**Background**

Molecular biology and clinical laboratories heat samples in closed snap-cap microtubes, often 40 at a time, for digests, denaturing and incubation. Water baths wet the tubes, and caps pop open near boiling. These laboratories need a programmable dry block thermostat with a hinged lid that keeps the caps shut. We make small bench instruments and expect to sell 1,500 a year.

**Goals**

- Hold 40 tubes of 1.5 ml (body 10.8 mm, cap 13 mm, 40 mm tall) and 28 of 0.5 ml (7.9, 10 and 30 mm), together or one size alone.
- Heat from 25 to 95 °C within 10 minutes, empty; hold any temperature up to 99 °C in up to three timed steps.
- Return from 99 to 37 °C within 35 minutes in a room at 25 °C.
- Press on a full load of 1.5 ml caps with at least 100 N in all, and touch every cap where heights differ by 0.5 mm.
- Latch and release the lid with one hand and no more than 15 N. The open lid stays up by itself.

**Constraints**

- Lid shut: at most 220 mm deep, 210 mm wide and 130 mm high.
- At most 2.5 kg, since it is carried between benches.
- 220 V earthed mains, at most 220 W. Safety to IEC 61010-1 and 61010-2-010.
- If the control fails, the block stays below 125 °C and does not start heating again by itself.
- A tube spilled on the top must not reach the wiring. Surfaces are wiped with 70% ethanol.
- Works cost of EUR 150 at most, with tooling written off over three years.
- No mould may need more than one side action. Two people assemble the instrument with hand tools and a small press.

---

**Two tube sizes in one block**

The block decides the rest, so I start there. Two separate fields of wells would work, but with one size loaded the lid would press off centre. I put the large wells on a 17 mm grid, 8 by 5, and the small ones between them, 7 by 4. Each field is then centred on the same axis. Caps of 13 and 10 mm still pass each other: the diagonal is 12.0 mm and their radii add up to 11.5. With only large tubes in, fingers have 4 mm between caps.

The bores are 11.0 and 8.1 mm, 0.2 mm over the tubes. The large wells are 32 mm deep in a block of 144 x 84 x 38 mm. In aluminium 6061 it weighs about 0.90 kg (334 cm³ x 2.7). In copper it would weigh 3.0 kg, over the limit for the whole instrument. It is milled from bar from above and below, drilled in two sides and anodised black.

The block lies crosswise. The case needs 111 mm of depth besides the block's 84, mostly for the panel. Turned lengthwise, the block would make the case 255 mm deep against 220 allowed.

**Heat in, heat out**

The block takes 0.90 x 896 = 806 J/K. From 25 to 95 °C that is 56 kJ. Two bought ceramic plates of 95 W give 190 W. Even if I subtract 40 W of loss all the way, which is my estimate for holding 99 °C, it takes 56,400 / 150 = 376 s.

Cooling is harder. A loss of 40 W at 74 K above the room is 0.54 W/K, so the block's time constant is 25 minutes, and 99 to 37 °C takes 25 x ln(74/12) = 45 minutes. That misses the target, so air has to be forced. Thermoelectric cooling would bring a heat sink and a larger supply, which the cost aim does not carry. I choose a bought 60 mm fan that blows at the plain underside, through a carrier plate with a 57 mm hole. I estimate half an hour, to be tested.

The block stands 13.5 mm above the carrier on four PPS standoffs with stainless screws, which carry little heat. A bimetal cut-out on its underside opens at 110 °C, in series with both heaters, and is reset by hand. So a shorted triac cannot keep the block heating. A 3 mm wall of melamine foam helps to keep the hot air off the boards.

**Pressing 40 caps without a strong arm**

The simplest lid has a fixed pad that presses as it shuts. The pad's centre is 63 mm from the hinge and the hand about 113 mm, so 120 N on the caps needs 120 x 63 / 113 = 67 N at the hand. The limit is 15. I separate the two acts: the lid latches lightly, then a handwheel screws the pad down.

The pad is 6 mm of closed-cell silicone sponge that presses with 25 kPa when a quarter squeezed. A 13 mm cap then gets 3.3 N, and 40 caps get 133 N. With all 68 tubes it is about 190 N, and I size the load path for that. The pad backs up the caps' own snap; it does not replace it.

The wheel turns a brass nut that cannot move along its axis. The spindle is riveted into the pressure plate, and two posts in the lid keep the plate from turning. M10 x 1.5 has a lead angle of 3°, below the friction angle even when greased, so it locks itself. The thread is left-handed because the nut turns and the spindle does not: clockwise then clamps. The stroke is 6 mm, or four turns. A collar and a riveted washer end it, both against the nut, so a hand that turns on does not strain the lid further.

The plate is 3 mm aluminium. At 120 N its ends bend about 0.2 mm; at 2 mm thick they would bend 0.6, nearly half the sponge's squeeze.

**A latch that pulls straight**

The latch is 117 mm from the hinge, so of 190 N it takes 102 N and the two hinges 88. For most pieces that pass them from lid to deck I use stainless steel: 2 mm hinge leaves, a 1.2 mm tongue hung on a 3 mm pin, and a 6 mm catch. The hinges turn on bought 4 mm steel pins. The pin's bracket has a screw on each side of the tongue.

A spring leans the tongue 10° forward, so that its eye catches 2.7 mm under a tooth. The release button moves 2.0 mm and swings the eye 2.4 mm clear. Spring and button share an axis, and the spring's rate is 1.80 N/mm, so at the end of its stroke the button needs at most (10.5 – 5.7) x 1.80 = 8.6 N, plus a little friction. A small bought plunger then lifts the lid ajar, so that it does not latch again: 5.1 N x 50 mm is more than the 170 N mm or so of the lid's weight.

**Shells, and where a spill goes**

Tub, upper shell and lid are moulded in PC-ABS V0, 2.5 mm thick, because mains and a hot block are inside. Tub and lid have one side action each, for the rear holes and the button's hole. The upper shell has none: its panel slopes at 21°, so the mould's halves can meet inside the panel holes.

The hot metal needs a gap to the plastic, and the gap must not leak. A sponge collar 5 mm wide is bonded round the block, and the deck's edge squeezes it to 3.5. The catch sits in a blind pocket that is wiped from above. The upper shell laps 3 mm over the tub, and fingers reach under that lip at the side recesses.

On the panel, keys of 8.4 mm standing through the overlay would leave a gap of 0.35 mm all round, and liquid would run through it to the control board. So the overlay runs unbroken over the keys and the heating lamp, which end just below it; its print leaves a clear spot for the lamp. The overlay's edge lies 7.0 mm from an outer key's centre and the edge of the key's hole 4.55, so at least 2.4 mm of film is glued down round each hole. The keys are 5.5 mm wide in holes of 9.1, and the film is 0.125 mm of PET on as much adhesive, so that it can bend. It still makes the keys stiffer to press: I estimate 3.3 N at the click instead of 2.6, so their feel has to be tested.

At 1,500 a year, dies for the metal parts do not pay. Leaves, tongue, bracket, catch, plate and carrier are laser cut, then bent, curled, drilled, tapped or ground. Sponge and film are die cut. Nut, spindle and button are turned. Heaters, fan, display, mains switch, cut-out, plunger and cord are bought. The program is set with three keys under a graphic display.

**Putting it together**

1. Clamp the heaters to the block; add cut-out, sensor, standoffs, carrier, fan and heat shield.
2. Pin the hinges. Build the lid with its latch; rivet plate, spindle, nut and washer; press the wheel on with the bare plate on an anvil, then bond the pad.
3. Fit overlay, switch, catch and controls to the upper shell, then bolt the lid on from below.
4. Fit cord, power board and block in the tub, and connect the earths.
5. Bond on the collar, plug the harnesses, lower the top and drive four screws from below.

**Against the brief**

- Tubes: met, 40 and 28, together or apart.
- Heating: met by calculation, 6.3 minutes. Range and timed steps: to be tested with the firmware.
- Cooling in 35 minutes: to be tested; I estimate 30.
- Cap force of 100 N: to be tested. I expect about 120 N, after lid and case have given nearly 3 mm.
- Caps 0.5 mm apart: to be tested. The sponge gives about 1.4 mm, less 0.2 at the plate's ends.
- Release: met by calculation, about 9 N with the pad wound up. Latching: about 6 N by estimate, to be tested.
- Open lid: it stops at 100°, and I put its balance near 76°; to be tested.
- Size: met, 195 x 185 x 116 mm. Mass: met, about 2.0 kg; cord and plug add about 0.25 kg.
- Power: met, 195 W at 220 V.
- Fault temperature: the cut-out is rated at 110 °C; overshoot to be tested. Manual reset: met.
- Spills: to be tested. Over the keys and the heating lamp the overlay has no opening that leads to the control board, and holes in the floor near them let stray drips out. On the deck, collar and pocket should hold it back; to be tested.
- Standards and wiping with ethanol: to be tested.
- Cost: not costed. Laser cutting without dies, bought units and a plain block with a fan serve it.
- Side actions: met, one at most.
- Assembly with hand tools and a small press: to be tested, above all the riveting.

I accept some weak spots. The lid is unheated, so water condenses in the caps. Bleach attacks the block. The user has to unwind the wheel before pressing the release, because the clamped tongue rubs hard on its tooth.

design.py (build123d, millimetres) builds the pieces and their assembly, and ends with product, the parts list, where each made piece names the folder of its shop programs. Its other words: bodies: what moves as one, the first standing still; joins: how the copies of a body hold; joints: a tree, each at 0 in the pose drawn; after: joints that move first; holds_by: the pair that keeps a setting, or hand, or load; stops: copies that meet at the end of a range; couples: gears, screws, belts and cables; followers: pushed along until they touch; springs: their two ends; cables: drawn only; order: each copy with the way it comes from, and how far; show: about six seconds of the product at work; comes_out: pulls right out; slack: loose by nature, but captive; along: threaded on before the wire is fixed; beside: lies by the product; pushed: stays until it is moved on; yearly: how many are made in a year; spec: the ratings, loads, sizes and flows of such a product; harnesses: wires and cables with their ends, holds and runs, cut to length. Part 1 of 2:

FILE: design.py
"""Programmable dry block thermostat with a clamping lid. The panel faces +x."""
import functools
import math

from build123d import *


sin, cos, tan = (lambda a, f=f: f(math.radians(a)) for f in (math.sin, math.cos, math.tan))
UP, DOWN = (Align.CENTER, Align.CENTER, Align.MIN), (Align.CENTER, Align.CENTER, Align.MAX)
FLIP, ALONG_X, ALONG_Y = Rot(180, 0, 0), Rot(0, 90, 0), Rot(-90, 0, 0)
CUT = Mode.SUBTRACT

# Case: in plan four bowed sides and round corners (front, rear)
CASE = dict(front=98, front_r=540, rear=-97, rear_r=1500, half=92.5, widest=8, side_r=390, corners=(12, 10))
WALL, FLOOR, LIP_Z, SEAM, LEDGE, DECK = 2.5, 3.5, 36.5, 39.5, 42, 79.5
LIP, LEAN = 1.7, 3.5
TUB = [(FLOOR, 10.5), (12, 6.5), (21, 3.9), (30, 2.5), (SEAM, 1.9)]  # height, inset
GRIPS, GRIP_W, GRIP_IN, GRIP_R = (1, -31, -63), 25, 5.5, 4  # finger recesses, which vent under the lip
TURRET, TURRET_R, BLEND, SLOPE = 40, 500, 5, 21
PANEL = Plane((61.5, 0, 53.6), (0, 1, 0), (sin(SLOPE), 0, cos(SLOPE)))
BOSS, PILOT, CLEAR = 6.2, 2.3, 3.4  # for 2.9 mm and M3 screws
WASHER, STOP_WASHER, LOCK_WASHER = (3.2, 7, 0.5), (6, 12, 1), (4.3, 8, 0.5)  # ISO 7089 M3, DIN 988, DIN 6798 M4
TOWERS = [(x, s * y, z) for x, y, z in ((-77.5, 60, 62), (64, 71.7, 37)) for s in (-1, 1)]
FEET = [(x, y, FLOOR) for x in (-63, 56) for y in (-46, 46)]
REAR = Plane((-89.5, 0, 18.5), (0, -1, 0), (-cos(1), 0, -sin(1)))  # flat for cord, fuse and air outlet
REAR_W, REAR_WALL = 104, 2  # the cord bush takes a wall of 0.8 to 2.4
CORD_AT, FUSE_AT = REAR * Pos(-18, 0), REAR * Pos(-41, 0)
CORD_D, COIL_R, COIL_AT = 6.8, 92, Pos(-170, 135)
PLUG_AT = COIL_AT * Pos(-40, 0, 19.75) * ALONG_X

# Panel, in its own plane
FILM, PANE = 0.25, 1  # the film is 0.125 of PET on as much adhesive
DISPLAY_X, WINDOW = -24.5, (61, 18.5)
KEYS, KEY_D, KEY_HOLE, KEY_TRAVEL = [(DISPLAY_X + 20 * k, -22.5) for k in (-1, 0, 1)], 5.5, 9.1, 0.25
KEY_TOP = -FILM - 0.05  # the keys work under the unbroken overlay, which bends between key and hole
LAMP, LAMP_D, SWITCH, SWITCH_CUT, SWITCH_RIM, BOOT_LIP = (18, 0), 3, (43, 0), (22, 19.4), (24, 21, 2), 0.5
BOOT, BOOT_AT = (SWITCH_RIM[0] + 5, SWITCH_RIM[1] + 4.5), PANEL * Pos(*SWITCH, -FILM)
SWITCH_AT = BOOT_AT * Pos(0, 0, BOOT_LIP)
POLES, TAB, CONTACT_Y = (-5.5, 5.5), (4.8, 0.8), 7
SWITCH_TABS = [(x, y, -20) for y in (CONTACT_Y, 0) for x in POLES]  # for 4.8 mm receptacles
PCB, LCD_Z, SPACER = 1.6, -9, 3
CONTROL_Z = LCD_Z - PCB - SPACER
LCD_HOLES = [(DISPLAY_X + x, y) for x in (-37.5, 37.5) for y in (-15.5, 15.5)]
LCD_POSTS, LCD_PILOT = [PANEL * Pos(*at, LCD_Z) for at in LCD_HOLES], (1.7, 7.2)
LCD_PINS = [(DISPLAY_X + 2.54 * (k - 3.5), 15.5) for k in range(8)]
CONTROL_AT = PANEL * Pos(0, 0, CONTROL_Z) * FLIP  # parts side down
CONTROL, CONTROL_MID = (89, 49), (-21, 5)
POWER, POWER_AT = (48, 86), Pos(53, -20, 12.5)
POWER_HOLES = [(x, y) for x in (-20, 20) for y in (-39, 39)]

# Inside the mains switch: in each pole a sprung plunger slides over the fulcrum of a blade and tips it
ROCKER_Z, ROCKER_R, ROCKER_UNDER, TILT = 1, 8.3, 2, 10  # rocker and blades tip by the same angle, opposite ways
ROCKER_AT = SWITCH_AT * Pos(0, 0, ROCKER_Z) * Rot(TILT, 0, 0)
SLEEVE, SLEEVE_BORE, SLEEVE_TOP = (4.2, 8.3), 3, 1.5  # guides plunger and spring under the rocker
FULCRUM_Z, BLADE_T, BLADE_BEND, BLADE_FLOOR = -9.5, 0.5, 0.4, 0.7
CRADLE, WING = 3, (5.7, 4.5)  # from the fulcrum: the cradle's side, a wing's reach and height
ROCKER_PLUNGER, NOSE_R = (2.9, 3.5), 0.8  # diameter, and length behind the middle of its nose
NOSE_Z = (BLADE_FLOOR + NOSE_R - (ROCKER_Z - FULCRUM_Z) * cos(TILT)) / cos(2 * TILT)
ROCKER_SPRING, ROCKER_SEAT = (0.35, 2.8, 9.5, 8), NOSE_Z + ROCKER_PLUNGER[1]  # wire, outside, free length, active coils

# Block and what hangs under it
BLOCK_X, BLOCK, BLOCK_R, BLOCK_TOP, TOP_R, STEP = -23, (84, 144, 38), 6, (82, 136), 4, 5
BLOCK_Z = DECK - BLOCK[2]
BLOCK_AT = Pos(BLOCK_X, 0, BLOCK_Z)
PITCH, LEAD_IN = 17, 0.5
WELLS = [(11, 14.5, 32, 3, (5, 8)), (8.1, 10.5, 22, 2, (4, 7))]  # tube 1.5 hole, tube 0.5 hole: bore, its depth, whole depth, tip radius, grid
COLLAR, COLLAR_GAP = 5, 3.5  # the sponge's width, free and between block and deck
HEATER, HEATER_Y, POCKET, POCKET_R, CLAMP_T = (70, 20, 2), (-34, 34), (71, 20.8, 1.4), 3.2, 0.8  # the heaters lie on paste, and stand 0.6 into their spring clamp
DOG_BONE, DOG_BONES = 6, [(a * (POCKET[0] / 2 - 2), y + b * (POCKET[1] / 2 - 2)) for y in HEATER_Y for a in (-1, 1) for b in (-1, 1)]  # clear the heaters' square corners
CLAMP_HOLES = [(0, k * PITCH) for k in (-4, 0, 4)]
CUTOUT_X, CUTOUT_EARS = 1.5 * PITCH, [(0, -12), (0, 12)]
CUTOUT_HOLES = [(CUTOUT_X, y) for x, y in CUTOUT_EARS]
STANDOFFS, STANDOFF = [(x * PITCH, y * PITCH) for x in (-1.5, 1.5) for y in (-3, 3)], 13.5
SENSOR, SENSOR_OUT, SENSOR_AT = (3, 20), 3, Pos(BLOCK[0] / 2, -PITCH, 5) * Rot(0, 90, 0)
EARTH_TAP, EARTH_AT = 9, Pos(-BLOCK[0] / 2, -PITCH, 7) * Rot(0, -90, 0)
CARRIER, CARRIER_HOLES = (70, 138, 3), [(x, y) for x in (-24, 24) for y in (-62, 62)]
CARRIER_Z = BLOCK_Z - STANDOFF - CARRIER[2]
EARTH_TAB, EARTH_HOLES = (32, 32), [(-49, -PITCH + y) for y in (-9, 9)]  # M4, for the cord's earth and the block's bond
EARTHS = [BLOCK_AT * EARTH_AT, *(Pos(BLOCK_X + x, y, CARRIER_Z + CARRIER[2]) for x, y in EARTH_HOLES)]
SHIELD = (168, STANDOFF + BLOCK[2] - STEP, 3)  # walls the boards off from the block and from the fan's hot air
SHIELD_AT = Plane.YZ.offset(BLOCK_X + BLOCK[0] / 2) * Pos(0, DECK - STEP - SHIELD[1] / 2)
TUB_TOWERS = TOWERS + [(BLOCK_X + x, y, CARRIER_Z) for x, y in CARRIER_HOLES]
FAN, FAN_BORE, FAN_HOLES = (60, 15), 57, [(x, y) for x in (-25, 25) for y in (-25, 25)]
FAN_AT = Pos(BLOCK_X, 0, CARRIER_Z) * FLIP

# Lid: heights from its rim
LID = dict(front=36.5, front_r=480, rear=-84, rear_r=4000, half=84, widest=8, side_r=380, corners=(11, 7))
LID_SIDE, CROWN, CROWN_X, CROWN_R = [(0, 0), (15, 1.5), (30, 4.6)], 28, 0, 1400
RIM_Z, AJAR, OPEN = DECK + 0.5, 4, 100
DISH_R, DISH_Z, WHEEL_R, WHEEL_TOP, RIBS = 31.2, 24, 30.5, 36.5, 10
LEAF, PIN_D, HINGE_Y = 2, 4, (-33, 33)
DECK_LEAF, LID_LEAF = (34, (7.5, 12.5), PIN_D / 2, 17.5), (16, (10, 4.5), PIN_D / 2 + 0.15, 14)  # width, screws at, knuckle's inside radius, length
CURL, KNUCKLE_GAP, LEAF_BOLT_Z = 285, (27, LID_LEAF[0] + 0.8), DECK - 6.5
HINGE = Vector(-86, 0, RIM_Z + LEAF + PIN_D / 2)
LEAF_SEAT, HEEL_Z = HINGE.Z - RIM_Z + LID_LEAF[2] + LEAF, HINGE.Z + 1.55
LID_AT = Pos(HINGE) * Rot(0, -AJAR, 0) * Pos(-HINGE.X, 0, RIM_Z - HINGE.Z)
PLUNGER, PLUNGER_COLLAR, PLUNGER_PIN, PLUNGER_STROKE = (5, 13), (6, 0.8), 3.8, 4  # lifts the freed lid ajar
PLUNGER_AT = Pos(-36, -74.5, 0.85)
PLUNGER_BORE, PLUNGER_HEAD = (4.3, 12.6), (4.2, 1.6)  # the pin's head stops on the collar's lip
PLUNGER_SPRING = (0.5, 4, 15, 10)  # wire, outside, free length, active coils

# Clamp
PAD, PAD_Z, PLATE_T, STROKE, GUIDE_Y = (80, 135, 6), 9, 3, 6, 73.5
PLATE_Z = PAD_Z + PAD[2]
GUIDES = [(BLOCK_X, s * GUIDE_Y, PLATE_Z - STROKE - 1.5) for s in (-1, 1)]  # posts that keep the plate from turning
SPINDLE_D, LEAD, SPINDLE_L, RELIEF = 10, 1.5, 17.8, (7.7, 2)  # M10 left-hand, so that the wheel clamps clockwise
SPINDLE_SEAT, SPINDLE_PRESS, SPINDLE_COLLAR, RIVET = 10, 0.08, 20, 0.8
NUT_Z, NUT_D, NUT_L, FLANGE, KNURL = PLATE_Z + PLATE_T + 1.5, 16, 14, (22, 2), 6
HUB_TOP, END_FLOAT, CONE_R = NUT_Z + NUT_L - KNURL, 0.15, 27  # a cone under the wheel stiffens the lid round its hub
STOP_BORE, STOP_HEAD = 13, (7.5, 0.5)  # a washer riveted on the spindle's end runs in the nut's counterbore
NUT_THREAD = PLATE_Z + SPINDLE_L - STROKE - NUT_Z  # the washer lands on the counterbore's floor, so the end stop does not load the lid

# Latch: the tongue hangs on a pin and leans forward until the button swings it upright
PIVOT, PIVOT_PIN, RELEASE = Vector(27.8, 0, 19), (3, 24), 10
TONGUE_T, TONGUE_W, TONGUE_L, TONGUE_R, EYE = 1.2, 16, 32.5, 1.6, (11, 23.5, 29)  # the eye's width, top and bottom
TONGUE_AT, TONGUE_NOTCH = Pos(PIVOT) * Rot(0, -RELEASE, 0), 8  # a notch in the curl's tail clears the button's clip
BRACKET_X, BRACKET_W, BRACKET_T, BRACKET_DROP, BRACKET_HOLES = (17.8, 30.8), 40, 1.5, 9, [(26.3, -15.5), (26.3, 15.5)]
BRACKET_Z, SPRING_X = PIVOT.Z - PIVOT_PIN[0] / 2, BRACKET_X[0] + BRACKET_T
BUTTON_D, BUTTON_HOLE, BUTTON_Z, BUTTON_L = 8.4, 8.7, 11.5, 11.8
STEM_D, CLIP, CLIP_SEAT = 4, (6, 12, 0.7), 32.1  # DIN 6799, which bears on a flat inside the lid
BUTTON_X = PIVOT.X - TONGUE_R / cos(RELEASE) + (PIVOT.Z - BUTTON_Z + BUTTON_D / 2) * tan(RELEASE)
BUTTON_TRAVEL = BUTTON_X - PIVOT.X + TONGUE_R
STEM_L, GROOVE = BUTTON_X - BUTTON_TRAVEL - SPRING_X, (CLIP_SEAT - BUTTON_X - 0.8, CLIP_SEAT - BUTTON_X)
SPRING_WIRE, SPRING_D, SPRING_COILS, SPRING_FREE = 0.6, 6, 4, 10.5
SPRING_L = PIVOT.X - (TONGUE_R + TONGUE_T) / cos(RELEASE) + (PIVOT.Z - BUTTON_Z - SPRING_D / 2) * tan(RELEASE) - SPRING_X
BITE = (Pos(0, 0, RIM_Z + 0.3) * TONGUE_AT * Pos(-TONGUE_R, 0, -EYE[2])).position  # where the latched eye bears under the tooth
CATCH, TOOTH, TOOTH_W, RAMP, HOOK, LAND = (7, 35, 6), 2.7, 8, 45, 8, 0.25
CATCH_AT, CATCH_HOLES = Pos(BITE.X - TOOTH, 0, BITE.Z - TOOTH * tan(HOOK)), [(3.5, -13.5), (3.5, 13.5)]
SLOT_X, SLOT_W, SLOT_Z, SLOT_WALL = (24.4, 36), TONGUE_W + 2, 65.3, 1.6  # the blind pocket for tongue and catch keeps spills out of the case


def plan(z, inset, front, front_r, rear, rear_r, half, widest, side_r, corners):
    """The outline of a shell at height z, set in by inset."""
    side, points = Vector(widest, half - side_r), []
    for middle, radius, corner, way in ((front - front_r, front_r, corners[0], 1), (rear + rear_r, rear_r, corners[1], -1)):
        end = Vector(middle, 0)
        a, b, c = side_r - inset - corner, radius - inset - corner, (end - side).length
        out = (end - side).normalized().rotate(Axis.Z, -way * math.degrees(math.acos((a * a + c * c - b * b) / (2 * a * c))))
        centre = side + out * a
        along = (centre - end).normalized()
        points += [end + Vector(way * (radius - inset), 0), *(centre + v.normalized() * corner for v in (along, along + out, out))][::way]
    points.insert(4, side + Vector(0, side_r - inset))
    ring = [(p.X, p.Y, z) for p in points] + [(p.X, -p.Y, z) for p in points[-2::-1]]
    nose = Edge.make_line(ring[15], ring[1]) if front_r > 1e4 else Edge.make_three_point_arc(ring[15], ring[0], ring[1])
    return Face(Wire([*(Edge.make_three_point_arc(*ring[k:k + 3]) for k in range(1, 14, 2)), nose]))


def post(d, height, draft=0.6, mode=Mode.ADD):
    """A drafted round, d across where it starts; it rises, or hangs if height is negative."""
    Cone(d / 2, d / 2 + abs(height) * tan(draft), abs(height), rotation=(180 * (height < 0), 0, 0), align=UP, mode=mode)


def turned(*profile):
    """A solid of revolution about z from points (r, z) or (r, z, corner radius)."""
    with BuildPart() as part:
        with BuildSketch(Plane.XZ) as section:
            Polygon(*[p[:2] for p in profile], align=None)
            for r, z, corner in (p for p in profile if len(p) > 2):
                fillet(section.vertices().sort_by_distance((r, z))[0], corner)
        revolve(axis=Axis.Z)
    return part.part


def pilot(depth):
    """Cuts a cored hole for a tapping screw."""
    post(PILOT + 0.1, depth, -0.55, CUT)


def drilled(d, depth):
    """A blind hole down from z = 0, with the drill's point."""
    return turned((0, 0), (0, -depth - d / 2 / tan(59)), (d / 2, -depth), (d / 2, 0))


def slab(x, y, z, corner, holes=(), d=CLEAR, taper=0):
    """A plate on z = 0 with round corners and holes."""
    with BuildPart() as part:
        with BuildSketch():
            RectangleRounded(x, y, corner)
            for at in holes:
                with Locations(at):
                    Circle(d / 2, mode=CUT)
        extrude(amount=z, taper=taper)
    return part.part


@functools.cache
def tub_form(wall):
    """The lower shell's outside, or what lies wall inside it."""
    with BuildPart() as recesses:
        for x in GRIPS:
            turn = math.degrees(math.asin((CASE["widest"] - x) / CASE["side_r"]))
            with Locations(Pos(CASE["widest"], CASE["half"] - CASE["side_r"], SEAM + 1) * Rot(0, 0, turn) * Pos(0, CASE["side_r"] - GRIP_IN + 10)):
                add(slab(GRIP_W + 2 * wall, 20 + 2 * wall, -SEAM, GRIP_R + wall, taper=-1))
        mirror(about=Plane.XZ)
        with BuildSketch(REAR.offset(-wall * REAR_WALL / WALL)), Locations((0, 6)):
            Trapezoid(REAR_W + 2 * wall, 36 + 2 * wall, 89)
        extrude(amount=15)
    with BuildPart() as form:
        loft([plan(z, inset + wall, **CASE | dict(corners=(10.2 - wall, 8.2 - wall))) for z, inset in TUB])
        if wall:
            split(bisect_by=Plane.XY.offset(FLOOR + wall))
        fillet(form.edges().group_by(Axis.Z)[0], 2 - wall / 3)
        add(recesses.part, mode=CUT)
    return form.part


def make_lower_shell():
    board_bosses = [POWER_AT * Pos(at) for at in POWER_HOLES]
    with BuildPart() as room:
        add(tub_form(WALL))
        with Locations(board_bosses):
            post(BOSS, -10, mode=CUT)
        with Locations((BLOCK_X, 0, CARRIER_Z - FAN[1] - 0.5)):  # duct up to the fan
            add(turned((28.3, -4), (30.2, -4), (30, 0), (28.5, 0)), mode=CUT)
    with BuildPart() as shell:
        add(tub_form(0))
        add(room.part, mode=CUT)
        add([Pos(x, y) * turned((0, FLOOR + 2), (5.1 + z * tan(0.6), FLOOR + 2), (5.1, z), (0, z)) for x, y, z in TUB_TOWERS])
        add([Pos(x, y) * turned((0, 0), (3.1 + z * tan(0.6), 0), (3.1, z - WALL), (CLEAR / 2, z - WALL), (CLEAR / 2, z), (0, z)) for x, y, z in TUB_TOWERS], mode=CUT)
        with Locations(board_bosses):
            pilot(-7)
        with BuildSketch():  # air inlet, and holes under the keys for drips and sound
            for x in range(-24, 25, 6):
                with Locations((BLOCK_X + x, 0)):
                    SlotOverall(2 * math.sqrt(27**2 - x**2), 3, rotation=90)
            with Locations((81, 0)), GridLocations(0, 6, 1, 9):
                Circle(1.25)
        extrude(amount=FLOOR + WALL + 1, mode=CUT)
        with BuildSketch(CORD_AT, FUSE_AT):
            Circle(BUSH_HOLE / 2)
            Rectangle(BUSH_HOLE, BUSH_FLATS, mode=Mode.INTERSECT)
        with BuildSketch(REAR), Locations((21, 6.5)), GridLocations(6, 0, 9, 1):  # air outlet
            SlotOverall(21, 4, rotation=90)
        extrude(amount=4, both=True, mode=CUT)
    return shell.part


def console_x(z, back, wall):
    """The upper shell's front at height z: up the slope, round the blend and up the deck's wall, which lies back from its middle."""
    r = BLEND + wall
    upright = lambda z: TURRET - back + (DECK - z) * tan(LEAN) - wall
    slope = lambda z: PANEL.origin.X + (PANEL.origin.Z - z) / tan(SLOPE) - wall / sin(SLOPE)
    mid = (slope(0) + r / sin(SLOPE) - upright(0) - r / cos(LEAN)) / (1 / tan(SLOPE) - tan(LEAN))
    if z < mid - r * cos(SLOPE):
        return slope(z)
    return upright(z) if z > mid - r * sin(LEAN) else upright(mid) + r / cos(LEAN) - math.sqrt(r * r - (mid - z) ** 2)


@functools.cache
def top_form(wall):
    """The upper shell above its lip, or what lies wall inside it."""
    def level(z, corner=14):
        inset, chord = 2 + wall + (z - LEDGE) * tan(LEAN), 70**2 / 2
        x, edge = (console_x(z, back, wall) for back in (0, chord / TURRET_R))
        return plan(z, inset, **CASE | dict(front=x + inset, front_r=chord / max(x - edge, 0.01), corners=(corner - wall, 8 - wall)))

    blend = [level(z - wall * (69 - z) / 9) for z in (60, 60.6, 61.3, 62.1, 63.1, 64.5, 66.2, 68)]
    with BuildPart() as form:
        loft([level(LEDGE - wall, 20), blend[0]], ruled=True)
        loft(blend)
        loft([blend[-1], level(DECK - wall)], ruled=True)
        fillet(form.edges().group_by(Axis.Z)[-1], 2.2 - wall / 2)
    return form.part


def overlay_outline(gap=0):
    top, upper, side, lower, bottom = (0, 18.5 + gap), (70 + gap, 21 + gap), (68 + gap, -4), (63.5 + gap, -27.5 - gap), (0, -31.5 - gap)
    with BuildSketch() as outline:
        with BuildLine():
            ThreePointArc(upper, side, lower)
            mirror(about=Plane.YZ)
            for (x, y), middle in ((upper, top), (lower, bottom)):
                ThreePointArc((x, y), middle, (-x, y))
        make_face()
        fillet(outline.vertices(), 8 + gap)
    return outline.sketch


def hinge_screws(leaf):
    return [(HINGE.X + leaf[1][0], y + s * leaf[1][1]) for y in HINGE_Y for s in (-1, 1)]


def latch_pocket(wall):
    """The pocket in the deck, or that with its wall."""
    with BuildPart() as pocket:
        with Locations((sum(SLOT_X) / 2, 0, DECK + 1)):
            for width, floor in ((CATCH[1] + 0.8, CATCH_AT.position.Z), (SLOT_W, SLOT_Z)):
                add(slab(SLOT_X[1] - SLOT_X[0] + 2 * wall, width + 2 * wall, floor - wall - DECK - 1, 0.6 + wall, taper=0.55))
    return pocket.part


def make_upper_shell(as_moulded=False):
    catch_bosses = [CATCH_AT * Pos(at) for at in CATCH_HOLES]
    hinge_bosses = [(*at, LEAF_BOLT_Z) for at in hinge_screws(DECK_LEAF)]
    opening = (*(size + 2 * COLLAR_GAP for size in BLOCK_TOP), TOP_R + COLLAR_GAP)
    with BuildPart() as room:
        add(top_form(WALL))
        loft([plan(z, inset, **CASE | dict(corners=(10.3, 8.3))) for z, inset in ((LIP_Z - 1, LIP - 0.1), (SEAM, LIP))])
        with Locations(TOWERS):
            post(BOSS, 20, mode=CUT)
        with Locations(hinge_bosses):
            post(WASHER[1] + 0.4, 10, mode=CUT)
        with Locations([(x - 8, y, z + 0.5) for x, y, z in hinge_bosses]):  # gussets to the rear wall
            add(slab(12, 1.8, 9, 0.5, taper=-0.6), mode=CUT)
        add(latch_pocket(SLOT_WALL), mode=CUT)
        with Locations((SLOT_X[1] + 1, 0, DECK)):  # the pocket joins the front wall
            add(slab(6, CATCH[1] + 4.4, CATCH_AT.position.Z - SLOT_WALL - DECK, 0.5, taper=0.55), mode=CUT)
        with Locations([at * Pos(0, 0, -12.5) for at in catch_bosses]):
            post(BOSS, 12.5, mode=CUT)
        for at in LCD_POSTS:  # upright, so that they leave the mould
            for z, width in ((0, 4.8), (8, 5.1)):
                with BuildSketch(Pos(0, 0, z) * at * Pos(0, -1.4)):
                    SlotCenterToCenter(2.8, width, 90)
            loft(mode=CUT)
    with BuildPart() as shell:
        loft([plan(LIP_Z, 0, **CASE), plan(LEDGE, 0.15, **CASE)])
        fillet(shell.edges().group_by(Axis.Z)[-1], 1.2)
        add(top_form(0))
        with Locations([(HINGE.X + DECK_LEAF[3] / 2, y, RIM_Z) for x, y, z in hinge_bosses]):  # hinge seats
            add(slab(DECK_LEAF[3], 8.5, -1, 0.5))
        with Locations([(CASE["rear"] + 3.2, y, LEDGE - 1.5) for x, y in hinge_screws(LID_LEAF)]):  # ribs whose tops stop the open lid
            add(slab(5.8, 3.2, HEEL_Z - LEDGE + 1.5, 0.8, taper=0.55))
        add(room.part, mode=CUT)
        with BuildSketch(Pos(BLOCK_X, 0, DECK - 1)) as mouth:
            RectangleRounded(*opening)
        extrude(amount=2, mode=CUT)
        extrude(mouth.sketch, 1 - WALL, taper=-39, mode=CUT)  # leads the collar in
        add(latch_pocket(0), mode=CUT)
        with Locations(catch_bosses):
            pilot(-10.8)
        for at in TOWERS:
            with Locations(at):
                pilot(12 if at[2] < SEAM else DECK - 1.7 - at[2])
        with Locations(hinge_bosses):
            post(CLEAR, RIM_Z - LEAF_BOLT_Z, -0.55, CUT)
        if not as_moulded:
            add([at * FLIP * drilled(*LCD_PILOT) for at in LCD_POSTS], mode=CUT)
        with BuildSketch(PANEL.offset(-FILM)):
            add(overlay_outline(0.2))
        extrude(amount=1.5, mode=CUT)
        with Locations(PANEL * Pos(DISPLAY_X, 0, -FILM - PANE)):
            add(slab(WINDOW[0] + 4.4, WINDOW[1] + 4.4, 2, 1, taper=-SLOPE - 1), mode=CUT)
        with BuildSketch(PANEL):
            panel_holes(Mode.ADD, *SWITCH_CUT, 0.4)
            with Locations(KEYS):
                Circle(KEY_HOLE / 2)
            with Locations(LAMP):
                Circle(LAMP_D / 2 + 0.25)
        extrude(amount=-WALL - 0.5, mode=CUT)
    return shell.part


def panel_holes(mode, *switch_hole):
    """The openings that shell and overlay share."""
    with Locations((DISPLAY_X, 0)):
        RectangleRounded(*WINDOW, 1.5, mode=mode)
    with Locations(SWITCH):
        RectangleRounded(*switch_hole, mode=mode)


def make_overlay():
    with BuildPart() as overlay:
        with BuildSketch():
            add(overlay_outline())
            panel_holes(CUT, BOOT[0] + 0.6, BOOT[1] + 0.6, 2.8)
        extrude(amount=FILM)
    return overlay.part


def make_window():
    return slab(WINDOW[0] + 4, WINDOW[1] + 4, PANE, 1)


def make_key():
    r, stem = KEY_D / 2, CONTROL_Z + 12
    return turned((0, stem), (1.85, stem), (1.85, -4.2), (5.5, -4.2), (5.5, -3.2), (r + 0.05, -3.2), (r, KEY_TOP - 0.2, 0.4), (0, KEY_TOP))  # slips on the stem; its flange keeps it in


def boot_hollow():
    x, y, rim = SWITCH_RIM
    with BuildPart() as hollow:
        add(slab(*SWITCH_CUT, 3, 0.5))
        with Locations((0, 0, BOOT_LIP + 0.1)):  # drawn free: the switch's rim squeezes the lip by a sixth
            add(slab(x, y, rim - 0.1, 1))
        with Locations((0, 0, BOOT_LIP + rim)):
            add(slab(x - 0.6, y - 0.6, 5.2, 1.7, taper=11))
        fillet(hollow.edges().group_by(Axis.Z)[-1], 0.5)
    return hollow.part


def make_switch_boot():
    x, y = SWITCH_RIM[:2]
    with BuildPart() as boot:
        with Locations((0, 0, 1.4)):
            add(slab(x + 2.4, y + 2.4, 7.1, 3, taper=12))
        fillet(boot.edges().group_by(Axis.Z)[-1], 1.2)
        add(slab(*BOOT, 1.4, 2.5))
        add(boot_hollow(), mode=CUT)
    return boot.part


@functools.cache
def lid_form(wall):
    """The lid's outside, or what lies wall inside it."""
    with BuildPart() as form:
        loft([plan(z, inset + wall, **LID | dict(corners=[r - wall for r in LID["corners"]])) for z, inset in LID_SIDE])
        with Locations((CROWN_X, 0, CROWN - CROWN_R)):
            Sphere(CROWN_R - wall, rotation=(90, 0, 0), mode=Mode.INTERSECT)
        fillet(form.faces().filter_by(GeomType.SPHERE).edges(), 7 - wall)
        with Locations((BLOCK_X, 0, DISH_Z - wall)):
            post(2 * DISH_R + wall, 9, 40, CUT)
        fillet(form.edges(Select.LAST).sort_by(SortBy.LENGTH)[-1], 7 - wall)
        with Locations((BLOCK_X, 0, DISH_Z - wall)):
            Cone(CONE_R, FLANGE[0] / 2 - wall / 5, HUB_TOP - END_FLOAT - DISH_Z, align=UP)
    return form.part


def make_lid():
    leaf_bosses = [(*at, LEAF_SEAT) for at in hinge_screws(LID_LEAF)]
    bosses = GUIDES + leaf_bosses + [(*at, BRACKET_Z) for at in BRACKET_HOLES]
    with BuildPart() as room:
        add(lid_form(WALL))
        with Locations(bosses):
            post(BOSS, 22, mode=CUT)
        with Locations([(x - 5, y, z + 25) for x, y, z in leaf_bosses]):
            add(slab(6, 2.8, -24.5, 0.5, taper=0.5), mode=CUT)
        with Locations((leaf_bosses[0][0] + 1.5, 0, LEAF_SEAT + 4)):  # web that ties the hinge bosses to the side walls
            add(slab(1.5, 2 * LID["half"], 16, 0.5, taper=-0.55), mode=CUT)
        with Locations([(PIVOT.X + 1.2, s * (TONGUE_W / 2 + 1.3), BRACKET_Z) for s in (-1, 1)]):  # seats of the tongue's pin
            add(slab(9, 1.8, 10, 0.5, taper=-0.55), mode=CUT)
        with Locations((CLIP_SEAT + 2.1, 0, BUTTON_Z - CLIP[1] / 2)):
            add(slab(4, CLIP[1], 14, 0.5, taper=-0.5), mode=CUT)
        with Locations(PLUNGER_AT):
            post(PLUNGER[0] + 3.2, 25, mode=CUT)
            with Locations((0, -5, 0.5)):
                add(slab(5, 6, 24, 0.5, taper=-0.55), mode=CUT)
        with Locations((BLOCK_X, 0, NUT_Z + FLANGE[1])):
            post(FLANGE[0], 6, 1, CUT)
    with BuildPart() as lid:
        add(lid_form(0))
        add(room.part, mode=CUT)
        with Locations((BLOCK_X, 0, HUB_TOP)):
            post(NUT_D + 0.2, -12, mode=CUT)
        for x, y, z in bosses:
            with Locations((x, y, z)):
                pilot(CROWN - ((x - CROWN_X) ** 2 + y**2) / (2 * CROWN_R) - 1.65 - z)
        with Locations(PIVOT):
            Box(PIVOT_PIN[0] + 0.1, PIVOT_PIN[1] + 0.6, PIVOT_PIN[0], mode=CUT)
        with Locations(PLUNGER_AT):
            Cylinder(PLUNGER[0] / 2 - 0.04, PLUNGER[1] + 0.5, align=UP, mode=CUT)
            post(PLUNGER[0] - 0.8, 21, -1, CUT)
        with Locations([(LID["rear"], y) for y in HINGE_Y]):
            Box(8, DECK_LEAF[0] + 1.5, 2 * LEAF_SEAT, mode=CUT)
        with Locations((LID["front"], 0, BUTTON_Z)):
            Cylinder(BUTTON_HOLE / 2, 10, rotation=(0, 90, 40), mode=CUT)
    return lid.part


def wheel_rib(wall):
    """A drop that lies along x, blunt end outward."""
    with BuildPart() as rib:
        with BuildSketch():
            Ellipse(11 - wall, 3.3 - wall)
            Rectangle(12, 12, align=(Align.MIN, Align.CENTER), mode=CUT)
            Ellipse(4 - wall, 3.3 - wall)
            split(bisect_by=Plane.XZ)
        revolve(axis=Axis.X)
    return scale(rib.part.rotate(Axis.X, 90), (1, 1, (6.8 - wall) / (3.3 - wall)), mode=Mode.PRIVATE)


@functools.cache
def wheel_form(wall):
    """The handwheel's outside, or what lies wall inside it."""
    rim, rib = DISH_Z + 0.5, wheel_rib(wall)
    with BuildPart() as form:
        add(turned((0, rim), (WHEEL_R - wall, rim), (WHEEL_R - 0.2 - wall, 29 - wall, 3 - wall), (14.8 - wall, 31 - wall), (14.3 - wall, 35.5 - wall, 3 - wall), (5, WHEEL_TOP - wall, 40), (0, WHEEL_TOP - wall)))
        with Locations((0, 0, 27)), PolarLocations(25.8, RIBS, 180 / RIBS):
            add(rib)
        split(bisect_by=Plane.XY.offset(rim))
    return form.part


def make_handwheel():
    with BuildPart() as room:
        add(wheel_form(2))
        with Locations((0, 0, HUB_TOP)):
            post(NUT_D + 4.4, 10, 1, CUT)
    with BuildPart() as wheel:
        add(wheel_form(0))
        with Locations((0, 0, 30.3)):  # bead round the dome
            Torus(15.4, 1.4)
        add(room.part, mode=CUT)
        with Locations((0, 0, HUB_TOP)):
            post(NUT_D, KNURL, -0.51, CUT)
            post(STOP_BORE + 0.2, KNURL + 1.2, -1, CUT)  # room for the stop washer
    return wheel.part


def make_spindle_nut():
    r, bore, (d, t) = NUT_D / 2, SPINDLE_D / 2, FLANGE
    return turned((bore, 0), (d / 2, 0), (d / 2, t), (r, t), (r, NUT_L - 0.5), (r - 0.5, NUT_L),
                  (STOP_BORE / 2, NUT_L), (STOP_BORE / 2, NUT_THREAD), (bore, NUT_THREAD))  # knurled for the wheel


def make_spindle(riveted=True):
    """Its knurled seat is pressed into the plate and riveted flush; its tip is riveted over the stop washer."""
    r, seat, collar, neck, top = SPINDLE_D / 2, (SPINDLE_SEAT + SPINDLE_PRESS) / 2, SPINDLE_COLLAR / 2, RELIEF[0] / 2, NUT_Z - PLATE_Z
    pin, head, high, grip = STOP_WASHER[0] / 2 - 0.03, STOP_HEAD[0] / 2, STOP_HEAD[1], SPINDLE_L + STOP_WASHER[2]
    tail = grip + high * (head / pin) ** 2
    end = [(0, 0), (SPINDLE_SEAT / 2 + RIVET, 0), (seat, RIVET)] if riveted else [(0, -RIVET / 6), (seat, -RIVET / 6)]
    tip = [(pin, grip), (head, grip), (head, grip + high), (0, grip + high)] if riveted else [(pin, tail), (0, tail)]
    return turned(*end, (seat, PLATE_T), (collar, PLATE_T), (collar, top), (neck, top), (neck, top + RELIEF[1]), (r, top + RELIEF[1]),
                  (r, SPINDLE_L - 1), (r - 1, SPINDLE_L), (pin, SPINDLE_L), *tip)


def make_pressure_plate():
    with BuildPart() as plate:
        with BuildSketch() as outline:
            Rectangle(*PAD[:2])
            Rectangle(15, 2 * GUIDE_Y + 6)
            fillet(outline.vertices(), 3)
            with Locations((0, -GUIDE_Y - 5), (0, GUIDE_Y + 5)):
                SlotCenterToCenter(10, BOSS + 0.6, rotation=90, mode=CUT)
        extrude(amount=PLATE_T)
        with Locations(FLIP):
            CounterSinkHole(SPINDLE_SEAT / 2, SPINDLE_SEAT / 2 + RIVET, counter_sink_angle=90)
    return plate.part


def make_pressure_pad():
    return slab(*PAD, 3)


def make_lid_insulation():
    return slab(PAD[0] - 4, PAD[1] - 4, 3, 3, [(0, 0)], FLANGE[0] + 4)


def curled_leaf(width, length, t, r):
    """A strip that runs along x from under its pin, which lies along y."""
    with BuildPart() as leaf:
        with BuildSketch(Plane.YZ), Locations((0, -r - t / 2)):
            Rectangle(width, t)
        revolve(axis=Axis.Y, revolution_arc=CURL)
        with Locations((length / 2, 0, -r)):
            Box(length, width, t, align=DOWN)
        fillet(leaf.edges().filter_by(Axis.Z).group_by(Axis.X)[-1], 1.5)
    return leaf.part


def make_latch_tongue():
    with BuildPart() as tongue:
        add(curled_leaf(TONGUE_W, TONGUE_L, TONGUE_T, TONGUE_R))
        with BuildSketch():
            with Locations(((EYE[1] + EYE[2]) / 2, 0)):
                RectangleRounded(EYE[2] - EYE[1], EYE[0], 0.6)
            with Locations((PIVOT.Z - BUTTON_Z - 0.15, 0)):
                Circle(STEM_D / 2 + 0.35)
        extrude(amount=-TONGUE_R - TONGUE_T, mode=CUT)
        with Locations((0, 0, -1)):
            Box(4, TONGUE_NOTCH, 4, align=(Align.MIN, Align.CENTER, Align.MIN), mode=CUT)
    return tongue.part


def make_latch_bracket():
    """Carries the tongue's pin between two screws; its flange seats the spring and stops the button."""
    (rear, front), t = BRACKET_X, BRACKET_T
    with BuildPart() as bracket:
        with BuildSketch(Plane.XZ) as section:
            Polygon((rear, 0), (rear, -BRACKET_DROP), (rear + t, -BRACKET_DROP), (rear + t, -t), (front, -t), (front, 0), align=None)
            for corner, r in (((rear + t, -t), t), ((rear, 0), 2 * t)):
                fillet(section.vertices().sort_by_distance(corner)[0], r)
        extrude(amount=BRACKET_W / 2, both=True)
        with BuildSketch():
            with Locations((front, 0)):
                RectangleRounded(2 * (front - PIVOT.X + TONGUE_R + TONGUE_T + 0.3), TONGUE_W + 0.8, 0.4)
            with Locations(BRACKET_HOLES):
                Circle(1.6)
        extrude(amount=-t, mode=CUT)
    return bracket.part


def make_release_button():
    r, stem, neck = BUTTON_D / 2, STEM_D / 2, CLIP[0] / 2
    return turned((0, -STEM_L), (stem, -STEM_L), (stem, 0), (r, 0), (r, GROOVE[0]), (neck, GROOVE[0]), (neck, GROOVE[1]), (r, GROOVE[1]), (r, BUTTON_L, 0.5), (0, BUTTON_L))


def make_latch_spring():
    return make_ring(SPRING_D - 2 * SPRING_WIRE, SPRING_D, SPRING_L)


def catch_outline():
    """The tooth points rearward from a bar between two ears."""
    with BuildSketch() as outline:
        Rectangle(*CATCH[:2], align=(Align.MIN, Align.CENTER))
        with GridLocations(0, (SLOT_W + TOOTH_W) / 2, 1, 2):
            Rectangle(2 * TOOTH + 1.6, (SLOT_W - TOOTH_W) / 2, mode=CUT)
        fillet(outline.vertices(), 0.6)
    return outline.sketch


def make_catch():
    """The tooth's underside lies square to the tongue's pull, so that the load does not cam the eye off."""
    length, _, t = CATCH
    with BuildPart() as catch:
        extrude(catch_outline(), t)
        with BuildSketch(Plane.XZ):
            Polygon((0, LAND), ((t - LAND) / tan(RAMP), t), (0, t), align=None)
            Polygon((0, 0), (length, 0), (length, length * tan(HOOK)), align=None)
        extrude(amount=SLOT_W / 2, both=True, mode=CUT)
        with Locations(CATCH_HOLES):
            Hole(1.6)
    return catch.part


def hinge_leaf(width, screws, r, length, hole):
    with BuildPart() as leaf:
        add(curled_leaf(width, length, LEAF, r))
        with Locations(screws, (screws[0], -screws[1])):
            Hole(hole / 2)
    return leaf.part


def make_deck_leaf():
    with BuildPart() as leaf:
        add(hinge_leaf(*DECK_LEAF, 3))  # tapped M3
        Box(*KNUCKLE_GAP, 10, mode=CUT)
    return leaf.part


def make_lid_leaf():
    return hinge_leaf(*LID_LEAF, 3.2)


def well_cone(d, straight, depth, tip):
    """Half the angle of a well's cone, which runs from the bore to the ball at its tip."""
    drop = depth - tip - straight
    return math.degrees(math.atan2(d / 2, drop) - math.asin(tip / math.hypot(d / 2, drop)))


BLOCK_TAPS = [(CLAMP_HOLES + CUTOUT_HOLES, 7.5), (STANDOFFS, 11)]  # M3 from below: places, depth of thread


def tapped(d, pitch, depth):
    """A blind tapped hole down from z = 0, with its drilled run-out."""
    return drilled(d - pitch, depth + 3 * pitch) + make_ring(0, d, -depth)


def make_block():
    with BuildPart() as block:
        add(slab(*BLOCK[:2], BLOCK[2] - STEP, BLOCK_R))
        add(slab(*BLOCK_TOP, BLOCK[2], TOP_R))
        for d, straight, depth, tip, grid in WELLS:
            a = well_cone(d, straight, depth, tip)
            with BuildSketch(Plane.XZ, mode=Mode.PRIVATE) as section:
                with BuildLine():
                    side = Polyline((0, -depth), (0, 0), (d / 2 + LEAD_IN, 0), (d / 2, -LEAD_IN), (d / 2, -straight), (tip * cos(a), tip - depth - tip * sin(a)))
                    RadiusArc(side @ 1, side @ 0, tip)
                make_face()
            well = revolve(section.sketch, Axis.Z, mode=Mode.PRIVATE)
            with Locations((0, 0, BLOCK[2])), GridLocations(PITCH, PITCH, *grid):
                add(well, mode=CUT)
        with Locations([(0, y) for y in HEATER_Y]):
            add(slab(*POCKET, POCKET_R), mode=CUT)
        with Locations(DOG_BONES):
            Cylinder(DOG_BONE / 2, POCKET[2], align=UP, mode=CUT)
        for places, depth in BLOCK_TAPS:
            with Locations([Pos(at) * FLIP for at in places]):
                add(tapped(3, 0.5, depth), mode=CUT)
        with Locations(EARTH_AT):
            add(tapped(4, 0.7, EARTH_TAP), mode=CUT)
        with Locations(SENSOR_AT):
            add(drilled(SENSOR[0] + 0.2, SENSOR[1] - SENSOR_OUT), mode=CUT)
    return block.part


def make_block_collar():
    with BuildPart() as collar:  # drawn free: the deck's edge squeezes it sideways
        add(slab(BLOCK_TOP[0] + 2 * COLLAR, BLOCK_TOP[1] + 2 * COLLAR, STEP, TOP_R + COLLAR))
        add(slab(*BLOCK_TOP, STEP, TOP_R), mode=CUT)
    return collar.part


def make_heat_shield():
    sensor = (SHIELD_AT.inverse() * BLOCK_AT * SENSOR_AT).position
    return slab(*SHIELD, 3, [(sensor.X, sensor.Y)], SENSOR[0] + 1)


def make_heater_clamp():
    return slab(14, BLOCK[1], CLAMP_T, 2, CLAMP_HOLES)  # drawn flat; it bows over the heaters


def make_standoff():
    return turned((1.75, 0), (4, 0), (3.85, STANDOFF), (1.6, STANDOFF))


def make_carrier():
    with BuildPart() as carrier:
        add(slab(*CARRIER, 4, STANDOFFS))
        with Locations((-CARRIER[0] / 2 - 5, -PITCH)):
            add(slab(*EARTH_TAB, CARRIER[2], 4))
        Hole(FAN_BORE / 2)
        with Locations(FAN_HOLES + CARRIER_HOLES):
            Hole(1.5)  # tapped M3
        with Locations(EARTH_HOLES):
            Hole(2)  # tapped M4
    return carrier.part


def make_power_board():
    return slab(*POWER, PCB, 2, POWER_HOLES, 3.2)


def make_control_board():
    with BuildPart() as board:
        with Locations(CONTROL_MID):
            add(slab(*CONTROL, PCB, 2))
        with Locations(LCD_HOLES):
            Hole(1.25)
    return board.part


# Bought parts

def make_screw(d, length):
    """Pan head with a cross recess: ISO 7045, or a tapping screw with its point."""
    head, high = {2.2: (4.2, 1.8), 2.9: (5.5, 2.4), 3: (5.6, 2.4), 4: (8, 3.1)}[d]
    tip, point = (0.1 * d, 0.8 * d) if d % 1 else (0.38 * d, 0.12 * d)
    with BuildPart() as screw:
        add(turned((0, -length), (tip, -length), (d / 2, point - length), (d / 2, 0), (head / 2, 0), (head / 2, high, high / 2), (0, high)))
        with Locations((0, 0, high)):
            Box(d, d / 5, high, mode=CUT)
            Box(d / 5, d, high, mode=CUT)
    return screw.part


def make_ring(bore, d, length):
    """A washer, spacer or, with no bore, a pin or stud."""
    return turned((bore / 2, 0), (d / 2, 0), (d / 2, length), (bore / 2, length))


def make_button_clip():
    with BuildPart() as clip:
        add(make_ring(*CLIP))
        Box(0.87 * CLIP[0], CLIP[1], 2, align=(Align.CENTER, Align.MIN, Align.CENTER), mode=CUT)
    return clip.part


def make_plunger_body():
    (d, length), (collar, t), bore = PLUNGER, PLUNGER_COLLAR, PLUNGER_PIN / 2 + 0.05
    room, floor = PLUNGER_BORE[0] / 2, PLUNGER_BORE[1]
    return turned((bore, -t), (collar / 2, -t), (collar / 2, 0), (d / 2, 0), (d / 2, length), (0, length), (0, floor), (room, floor), (room, 0), (bore, 0))


def make_plunger_pin():
    r, tip, (head, high) = PLUNGER_PIN / 2, -PLUNGER_COLLAR[1] - PLUNGER_STROKE, PLUNGER_HEAD
    return turned((0, tip), (r, tip, 1.2), (r, 0), (head / 2, 0), (head / 2, high), (0, high))


def make_spring(spring, fitted):
    wire, d = spring[:2]
    return make_ring(d - 2 * wire, d, fitted)


def make_foot():
    return turned((0, -FLOOR), (5, -FLOOR), (6, 0), (0, 0))


def make_tube(d, rim, straight, depth):
    """A shut microtube, its tip at the origin."""
    top = depth + 8
    with BuildPart() as tube:
        add(turned((0, 0), (d / 5, 0, d / 4.3), (d / 2, depth - straight + 0.5), (d / 2, top - 2.2), (rim / 2, top - 2.2), (rim / 2, top), (0, top)))
        with Locations((0, rim / 2, top)):
            Box(3.5, 3, 2.2, align=DOWN)
    return tube.part


def make_heater():
    return Box(*HEATER, align=UP)


def make_cutout():
    with BuildPart() as cutout:
        add(slab(9, 32, 0.6, 4, CUTOUT_EARS))
        add(turned((0, 0), (8.5, 0), (8.5, 2), (7.5, 2), (7.5, 11, 0.5), (0, 11)))
    return cutout.part


def make_fan_frame():
    with BuildPart() as frame:
        add(slab(FAN[0], *FAN, 4, FAN_HOLES, 4.3))
        Hole(FAN_BORE / 2)
        Cylinder(14.5, 2.4, align=UP)
        with PolarLocations(21.5, 3):
            Box(16, 3.8, 2.4, align=UP)
        Cylinder(1.5, 10, align=UP)
    return frame.part


def make_fan_rotor():
    with BuildPart() as rotor:
        add(turned((0, 10), (1.55, 10), (1.55, 2.8), (14.5, 2.8), (14.5, 14.5, 1), (0, 14.5)))
        with Locations((0, 0, 8.6)), PolarLocations(19.5, 7):
            Box(15, 15, 0.9, rotation=(40, 0, 0))
    return rotor.part


def make_display():
    with BuildPart() as display:
        add(slab(80, 36, -PCB, 0.5, [(x - DISPLAY_X, y) for x, y in LCD_HOLES], 2.5))
        Box(66, 27, 6.2, align=UP)
        with Locations((0, LCD_PINS[0][1], -PCB)):
            Box(2.54 * len(LCD_PINS), 2.5, SPACER, align=DOWN)
    return display.part


def make_lamp():
    with BuildPart() as lamp:
        add(turned((0, 7.9), (1.9, 7.9), (1.9, 8.9), (LAMP_D / 2, 8.9), (LAMP_D / 2, 13.2, 1.4), (0, 13.2)))  # ends below the overlay
        with Locations((0, -1.27), (0, 1.27)):
            Box(0.5, 0.5, 7.9, align=UP)
    return lamp.part


def make_key_switch():
    with BuildPart() as body:
        Box(6, 6, 3.5, align=UP)
        with Locations((0, 0, 1 - KEY_TRAVEL)):
            Cylinder(1.8, 3, align=UP, mode=CUT)
    return body.part


def make_switch_housing():
    x, y = SWITCH_CUT
    stop = ROCKER_Z - math.sqrt(ROCKER_R**2 - ROCKER_UNDER**2) * sin(TILT) - ROCKER_UNDER * cos(TILT)
    rest = FULCRUM_Z - WING[0] * sin(TILT) + (WING[1] - BLADE_T) * cos(TILT)
    contact = FULCRUM_Z + WING[0] * sin(TILT) + WING[1] * cos(TILT)
    floor, wall, ledge = FULCRUM_Z - 1, CONTACT_Y - TAB[1] / 2, WING[0] - 1.3
    with BuildPart() as housing:
        add(slab(*SWITCH_RIM, 1))
        add(slab(x - 0.3, y - 0.3, -12.5, 0.5))
        with BuildSketch(Plane.YZ):  # snap wedges
            Polygon((y / 2 - 0.3, -8), (y / 2 + 0.6, -2.8), (y / 2 - 0.3, -2.8), align=None)
            mirror(about=Plane.YZ)
        extrude(amount=5, both=True)
        with Locations((0, 0, stop)):  # its floor stops the rocker both ways
            Box(x - 1.7, y - 2.3, 7, align=UP, mode=CUT)
        with BuildSketch(*[Plane.YZ.offset(pole) for pole in POLES]):  # a chamber for each pole: the wing rises from its rest to the outer terminal
            Polygon((-wall, 0), (-wall, floor), (ledge, floor), (ledge, rest), (wall, rest), (wall, contact), (ledge, contact), (ledge, 0), align=None)
            with Locations((0, floor)):  # the middle terminal is the fulcrum; terminals and housing are drawn as one
                SlotCenterToCenter(2 * (FULCRUM_Z - floor), TAB[1], 90, mode=CUT)
        extrude(amount=TAB[0] / 2 + 0.1, both=True, mode=CUT)
        with Locations((0, 0, ROCKER_Z)):
            Cylinder(0.65, x - 0.8, rotation=(0, 90, 0), mode=CUT)
        with Locations(SWITCH_TABS):
            Box(*TAB, 7.5, align=UP)
    return housing.part

def make_switch_rocker():
    with BuildPart() as rocker:
        with BuildSketch(Plane.YZ):
            Circle(ROCKER_R)
            Polygon((0, 2.5), (-ROCKER_R, 4), (-ROCKER_R, -ROCKER_UNDER), (ROCKER_R, -ROCKER_UNDER), (ROCKER_R, 4), align=None, mode=Mode.INTERSECT)
        extrude(amount=SWITCH_CUT[0] / 2 - 1, both=True)
        Cylinder(0.6, SWITCH_CUT[0] - 0.9, rotation=(0, 90, 0))
        with Locations([(pole, 0) for pole in POLES]):
            Cylinder(SLEEVE[0] / 2, SLEEVE[1], align=DOWN)
        with Locations([(pole, 0, SLEEVE_TOP) for pole in POLES]):
            Cylinder(SLEEVE_BORE / 2, SLEEVE_TOP + SLEEVE[1], align=DOWN, mode=CUT)
    return rocker.part


def make_rocker_plunger():
    d, length = ROCKER_PLUNGER
    with BuildPart() as plunger:
        add(turned((0, 0), (NOSE_R, 0), (d / 2, 1), (d / 2, length), (0, length)))
        Sphere(NOSE_R)
    return plunger.part


def make_contact_blade():
    """A cradle with two wings; the rocker's sleeve meets its sides, and so forces a stuck contact open."""
    (reach, high), t = WING, BLADE_T
    with BuildPart() as blade:
        with BuildSketch(Plane.YZ) as section:
            upper, lower = [(CRADLE, BLADE_FLOOR), (CRADLE, high)], [(CRADLE + t, high - t), (CRADLE + t, BLADE_FLOOR - t)]
            Polygon((0, BLADE_FLOOR), *upper, (reach, high), (reach, high - t), *lower, (0, BLADE_FLOOR - t), align=None)
            for corner, r in zip(upper + lower, (BLADE_BEND, BLADE_BEND + t) * 2):
                fillet(section.vertices().sort_by_distance(corner)[0], r)
            mirror(about=Plane.YZ)
            Circle(TAB[1] / 2 + 0.02, mode=CUT)  # seats it on the fulcrum
        extrude(amount=TAB[0] / 2, both=True)
    return blade.part


# Cord bush, to its catalogue's sizes
BUSH_HOLE = 12  # panel hole, diameter
BUSH_FLATS = 10.8  # panel hole, across its two flats
BUSH_PANEL = 2.4  # thickest panel; the thinnest is 0.8
BUSH_HEAD = 15  # head, largest width
BUSH_HEAD_T = 6.4  # head stands out from the panel
BUSH_LENGTH = 16  # length in all
BUSH_CORD_W = 6.8  # cord width
BUSH_CORD_H = 6.8  # cord height; equal to the width if round


def make_bush_bushing():
    tail, corner = BUSH_LENGTH - BUSH_HEAD_T, min(BUSH_CORD_W, BUSH_CORD_H) / 2 - 0.01
    with BuildPart() as bushing:
        Cylinder(BUSH_HOLE / 2 - 0.1, BUSH_PANEL + 0.1, align=(Align.CENTER, Align.CENTER, Align.MAX))
        with Locations((0, 0, -tail)):
            Cone(BUSH_HOLE / 2 - 0.9, BUSH_HOLE / 2 + 0.5, tail - BUSH_PANEL - 0.1, align=(Align.CENTER, Align.CENTER, Align.MIN))  # snaps behind the panel
        Box(2 * BUSH_HOLE, BUSH_FLATS - 0.2, 2 * BUSH_LENGTH, mode=Mode.INTERSECT)
        with BuildSketch():
            Circle(BUSH_HEAD / 2)
            Rectangle(BUSH_HEAD, BUSH_FLATS + 2.4, mode=Mode.INTERSECT)
        extrude(amount=BUSH_HEAD_T)
        fillet(bushing.faces().sort_by(Axis.Z)[-1].edges(), 0.8)
        with BuildSketch(Plane.XY.offset(-tail)):
            RectangleRounded(BUSH_CORD_W, BUSH_CORD_H, corner)
        extrude(amount=BUSH_LENGTH, mode=Mode.SUBTRACT)
        for y, z in ((0.5, -tail), (-0.5, -0.35 * tail), (0.5, 0.4 * BUSH_HEAD_T)):
            with BuildSketch(Plane.XY.offset(z)):
                with Locations((0, y)):
                    RectangleRounded(BUSH_CORD_W, BUSH_CORD_H, corner)
            extrude(amount=0.4 * tail, mode=Mode.SUBTRACT)  # what stays between are the ridges that bend and grip the cord
        with Locations((0, 0, -tail)):
            Box(2 * BUSH_HOLE, 0.3, tail, align=(Align.CENTER, Align.CENTER, Align.MIN), mode=Mode.SUBTRACT)  # split between the halves
        with Locations((0, 0, 0)):
            Box(BUSH_HEAD, 0.3, BUSH_HEAD_T, align=(Align.MAX, Align.CENTER, Align.MIN), mode=Mode.SUBTRACT)  # the other side of the head is the hinge
    return bushing.part


def make_fuse_holder():
    with BuildPart() as holder:
        add(turned((0, -22), (5, -22), (5.1, -9), (6.5, -REAR_WALL - 0.1), (5.9, -REAR_WALL - 0.1), (5.9, 0), (0, 0)))
        Box(14, BUSH_FLATS - 0.2, 44, mode=Mode.INTERSECT)  # it snaps into a hole like the bush's
        add(turned((0, 0), (7.5, 0), (7.5, 6, 0.8), (0, 6)))
        with Locations((0, 0, 6)):
            Box(8, 1.2, 3, mode=CUT)
        with Locations((-4, 0, -22), (4, 0, -22)):
            Box(0.8, 4.8, 7, align=DOWN)
    return holder.part


def make_mains_plug():
    with BuildPart() as plug:  # CEE 7/7
        add(turned((0, 0), (18.4, 0), (18.4, 17.5), (19.75, 17.5), (19.75, 21.5), (9, 38), (4.4, 38), (4.4, 62), (0, 62)))
        for k in range(5):
            with Locations((0, 0, 40.5 + 4.8 * k)):
                Cylinder(6.4 - 0.3 * k, 2.9)
        with Locations((0, -9.5), (0, 9.5)):
            Cylinder(2.4, 19, align=DOWN)
    return plug.part


TUBES = [(BLOCK_X - 2 * PITCH, -3.5 * PITCH, DECK - WELLS[0][2] + 0.03), (BLOCK_X - 1.5 * PITCH, -3 * PITCH, DECK - WELLS[1][2] + 0.03)]

if __name__ == "__main__":
    screw, short_screw, board_screw = make_screw(2.9, 9.5), make_screw(2.9, 8), make_screw(2.2, 13)
    m3x6, m3x10, m3x20, m3x25 = (make_screw(3, length) for length in (6, 10, 20, 25))
    washer, clamp_at = make_ring(*WASHER), LID_AT * Pos(BLOCK_X, 0)
    assembly = Compound(children=[
        make_lower_shell(),  # Lower shell-1
        make_upper_shell(),  # Upper shell-1
        *[Pos(x, y, z - WALL) * FLIP * screw for x, y, z in TOWERS],  # Case screw
        *[Pos(at) * make_foot() for at in FEET],  # Foot
        CORD_AT * make_bush_bushing(),  # Cord bush-1
        FUSE_AT * make_fuse_holder(),  # Fuse holder-1
        PLUG_AT * make_mains_plug(),  # Mains plug-1
        POWER_AT * make_power_board(),  # Power board-1
        *[POWER_AT * Pos(*at, PCB) * short_screw for at in POWER_HOLES],  # Power board screw
        BLOCK_AT * make_block(),  # Block-1
        Pos(BLOCK_X, 0, DECK - STEP) * make_block_collar(),  # Block collar-1
        *[BLOCK_AT * Pos(0, y, POCKET[2] - HEATER[2]) * make_heater() for y in HEATER_Y],  # Heater
        BLOCK_AT * FLIP * make_heater_clamp(),  # Heater clamp-1
        *[BLOCK_AT * Pos(*at, -CLAMP_T) * FLIP * m3x6 for at in CLAMP_HOLES],  # Clamp screw
        BLOCK_AT * Pos(CUTOUT_X, 0) * FLIP * make_cutout(),  # Thermal cutout-1
        *[BLOCK_AT * Pos(*at, -0.6) * FLIP * m3x6 for at in CUTOUT_HOLES],  # Cutout screw
        BLOCK_AT * SENSOR_AT * Pos(0, 0, SENSOR_OUT) * FLIP * make_ring(0, *SENSOR),  # Sensor-1
        SHIELD_AT * make_heat_shield(),  # Heat shield-1
        *[at * make_ring(*LOCK_WASHER) for at in EARTHS],  # Earth washer
        *[at * Pos(0, 0, LOCK_WASHER[2]) * make_screw(4, 8) for at in EARTHS],  # Earth screw
        *[BLOCK_AT * Pos(*at, -STANDOFF) * make_standoff() for at in STANDOFFS],  # Standoff
        Pos(BLOCK_X, 0, CARRIER_Z) * make_carrier(),  # Carrier-1
        *[Pos(BLOCK_X + x, y, CARRIER_Z) * FLIP * m3x25 for x, y in STANDOFFS],  # Block screw
        *[Pos(BLOCK_X + x, y, CARRIER_Z - WALL) * FLIP * m3x6 for x, y in CARRIER_HOLES],  # Carrier screw
        FAN_AT * make_fan_frame(),  # Fan frame-1
        FAN_AT * make_fan_rotor(),  # Fan rotor-1
        *[FAN_AT * Pos(*at, FAN[1]) * washer for at in FAN_HOLES],  # Fan washer
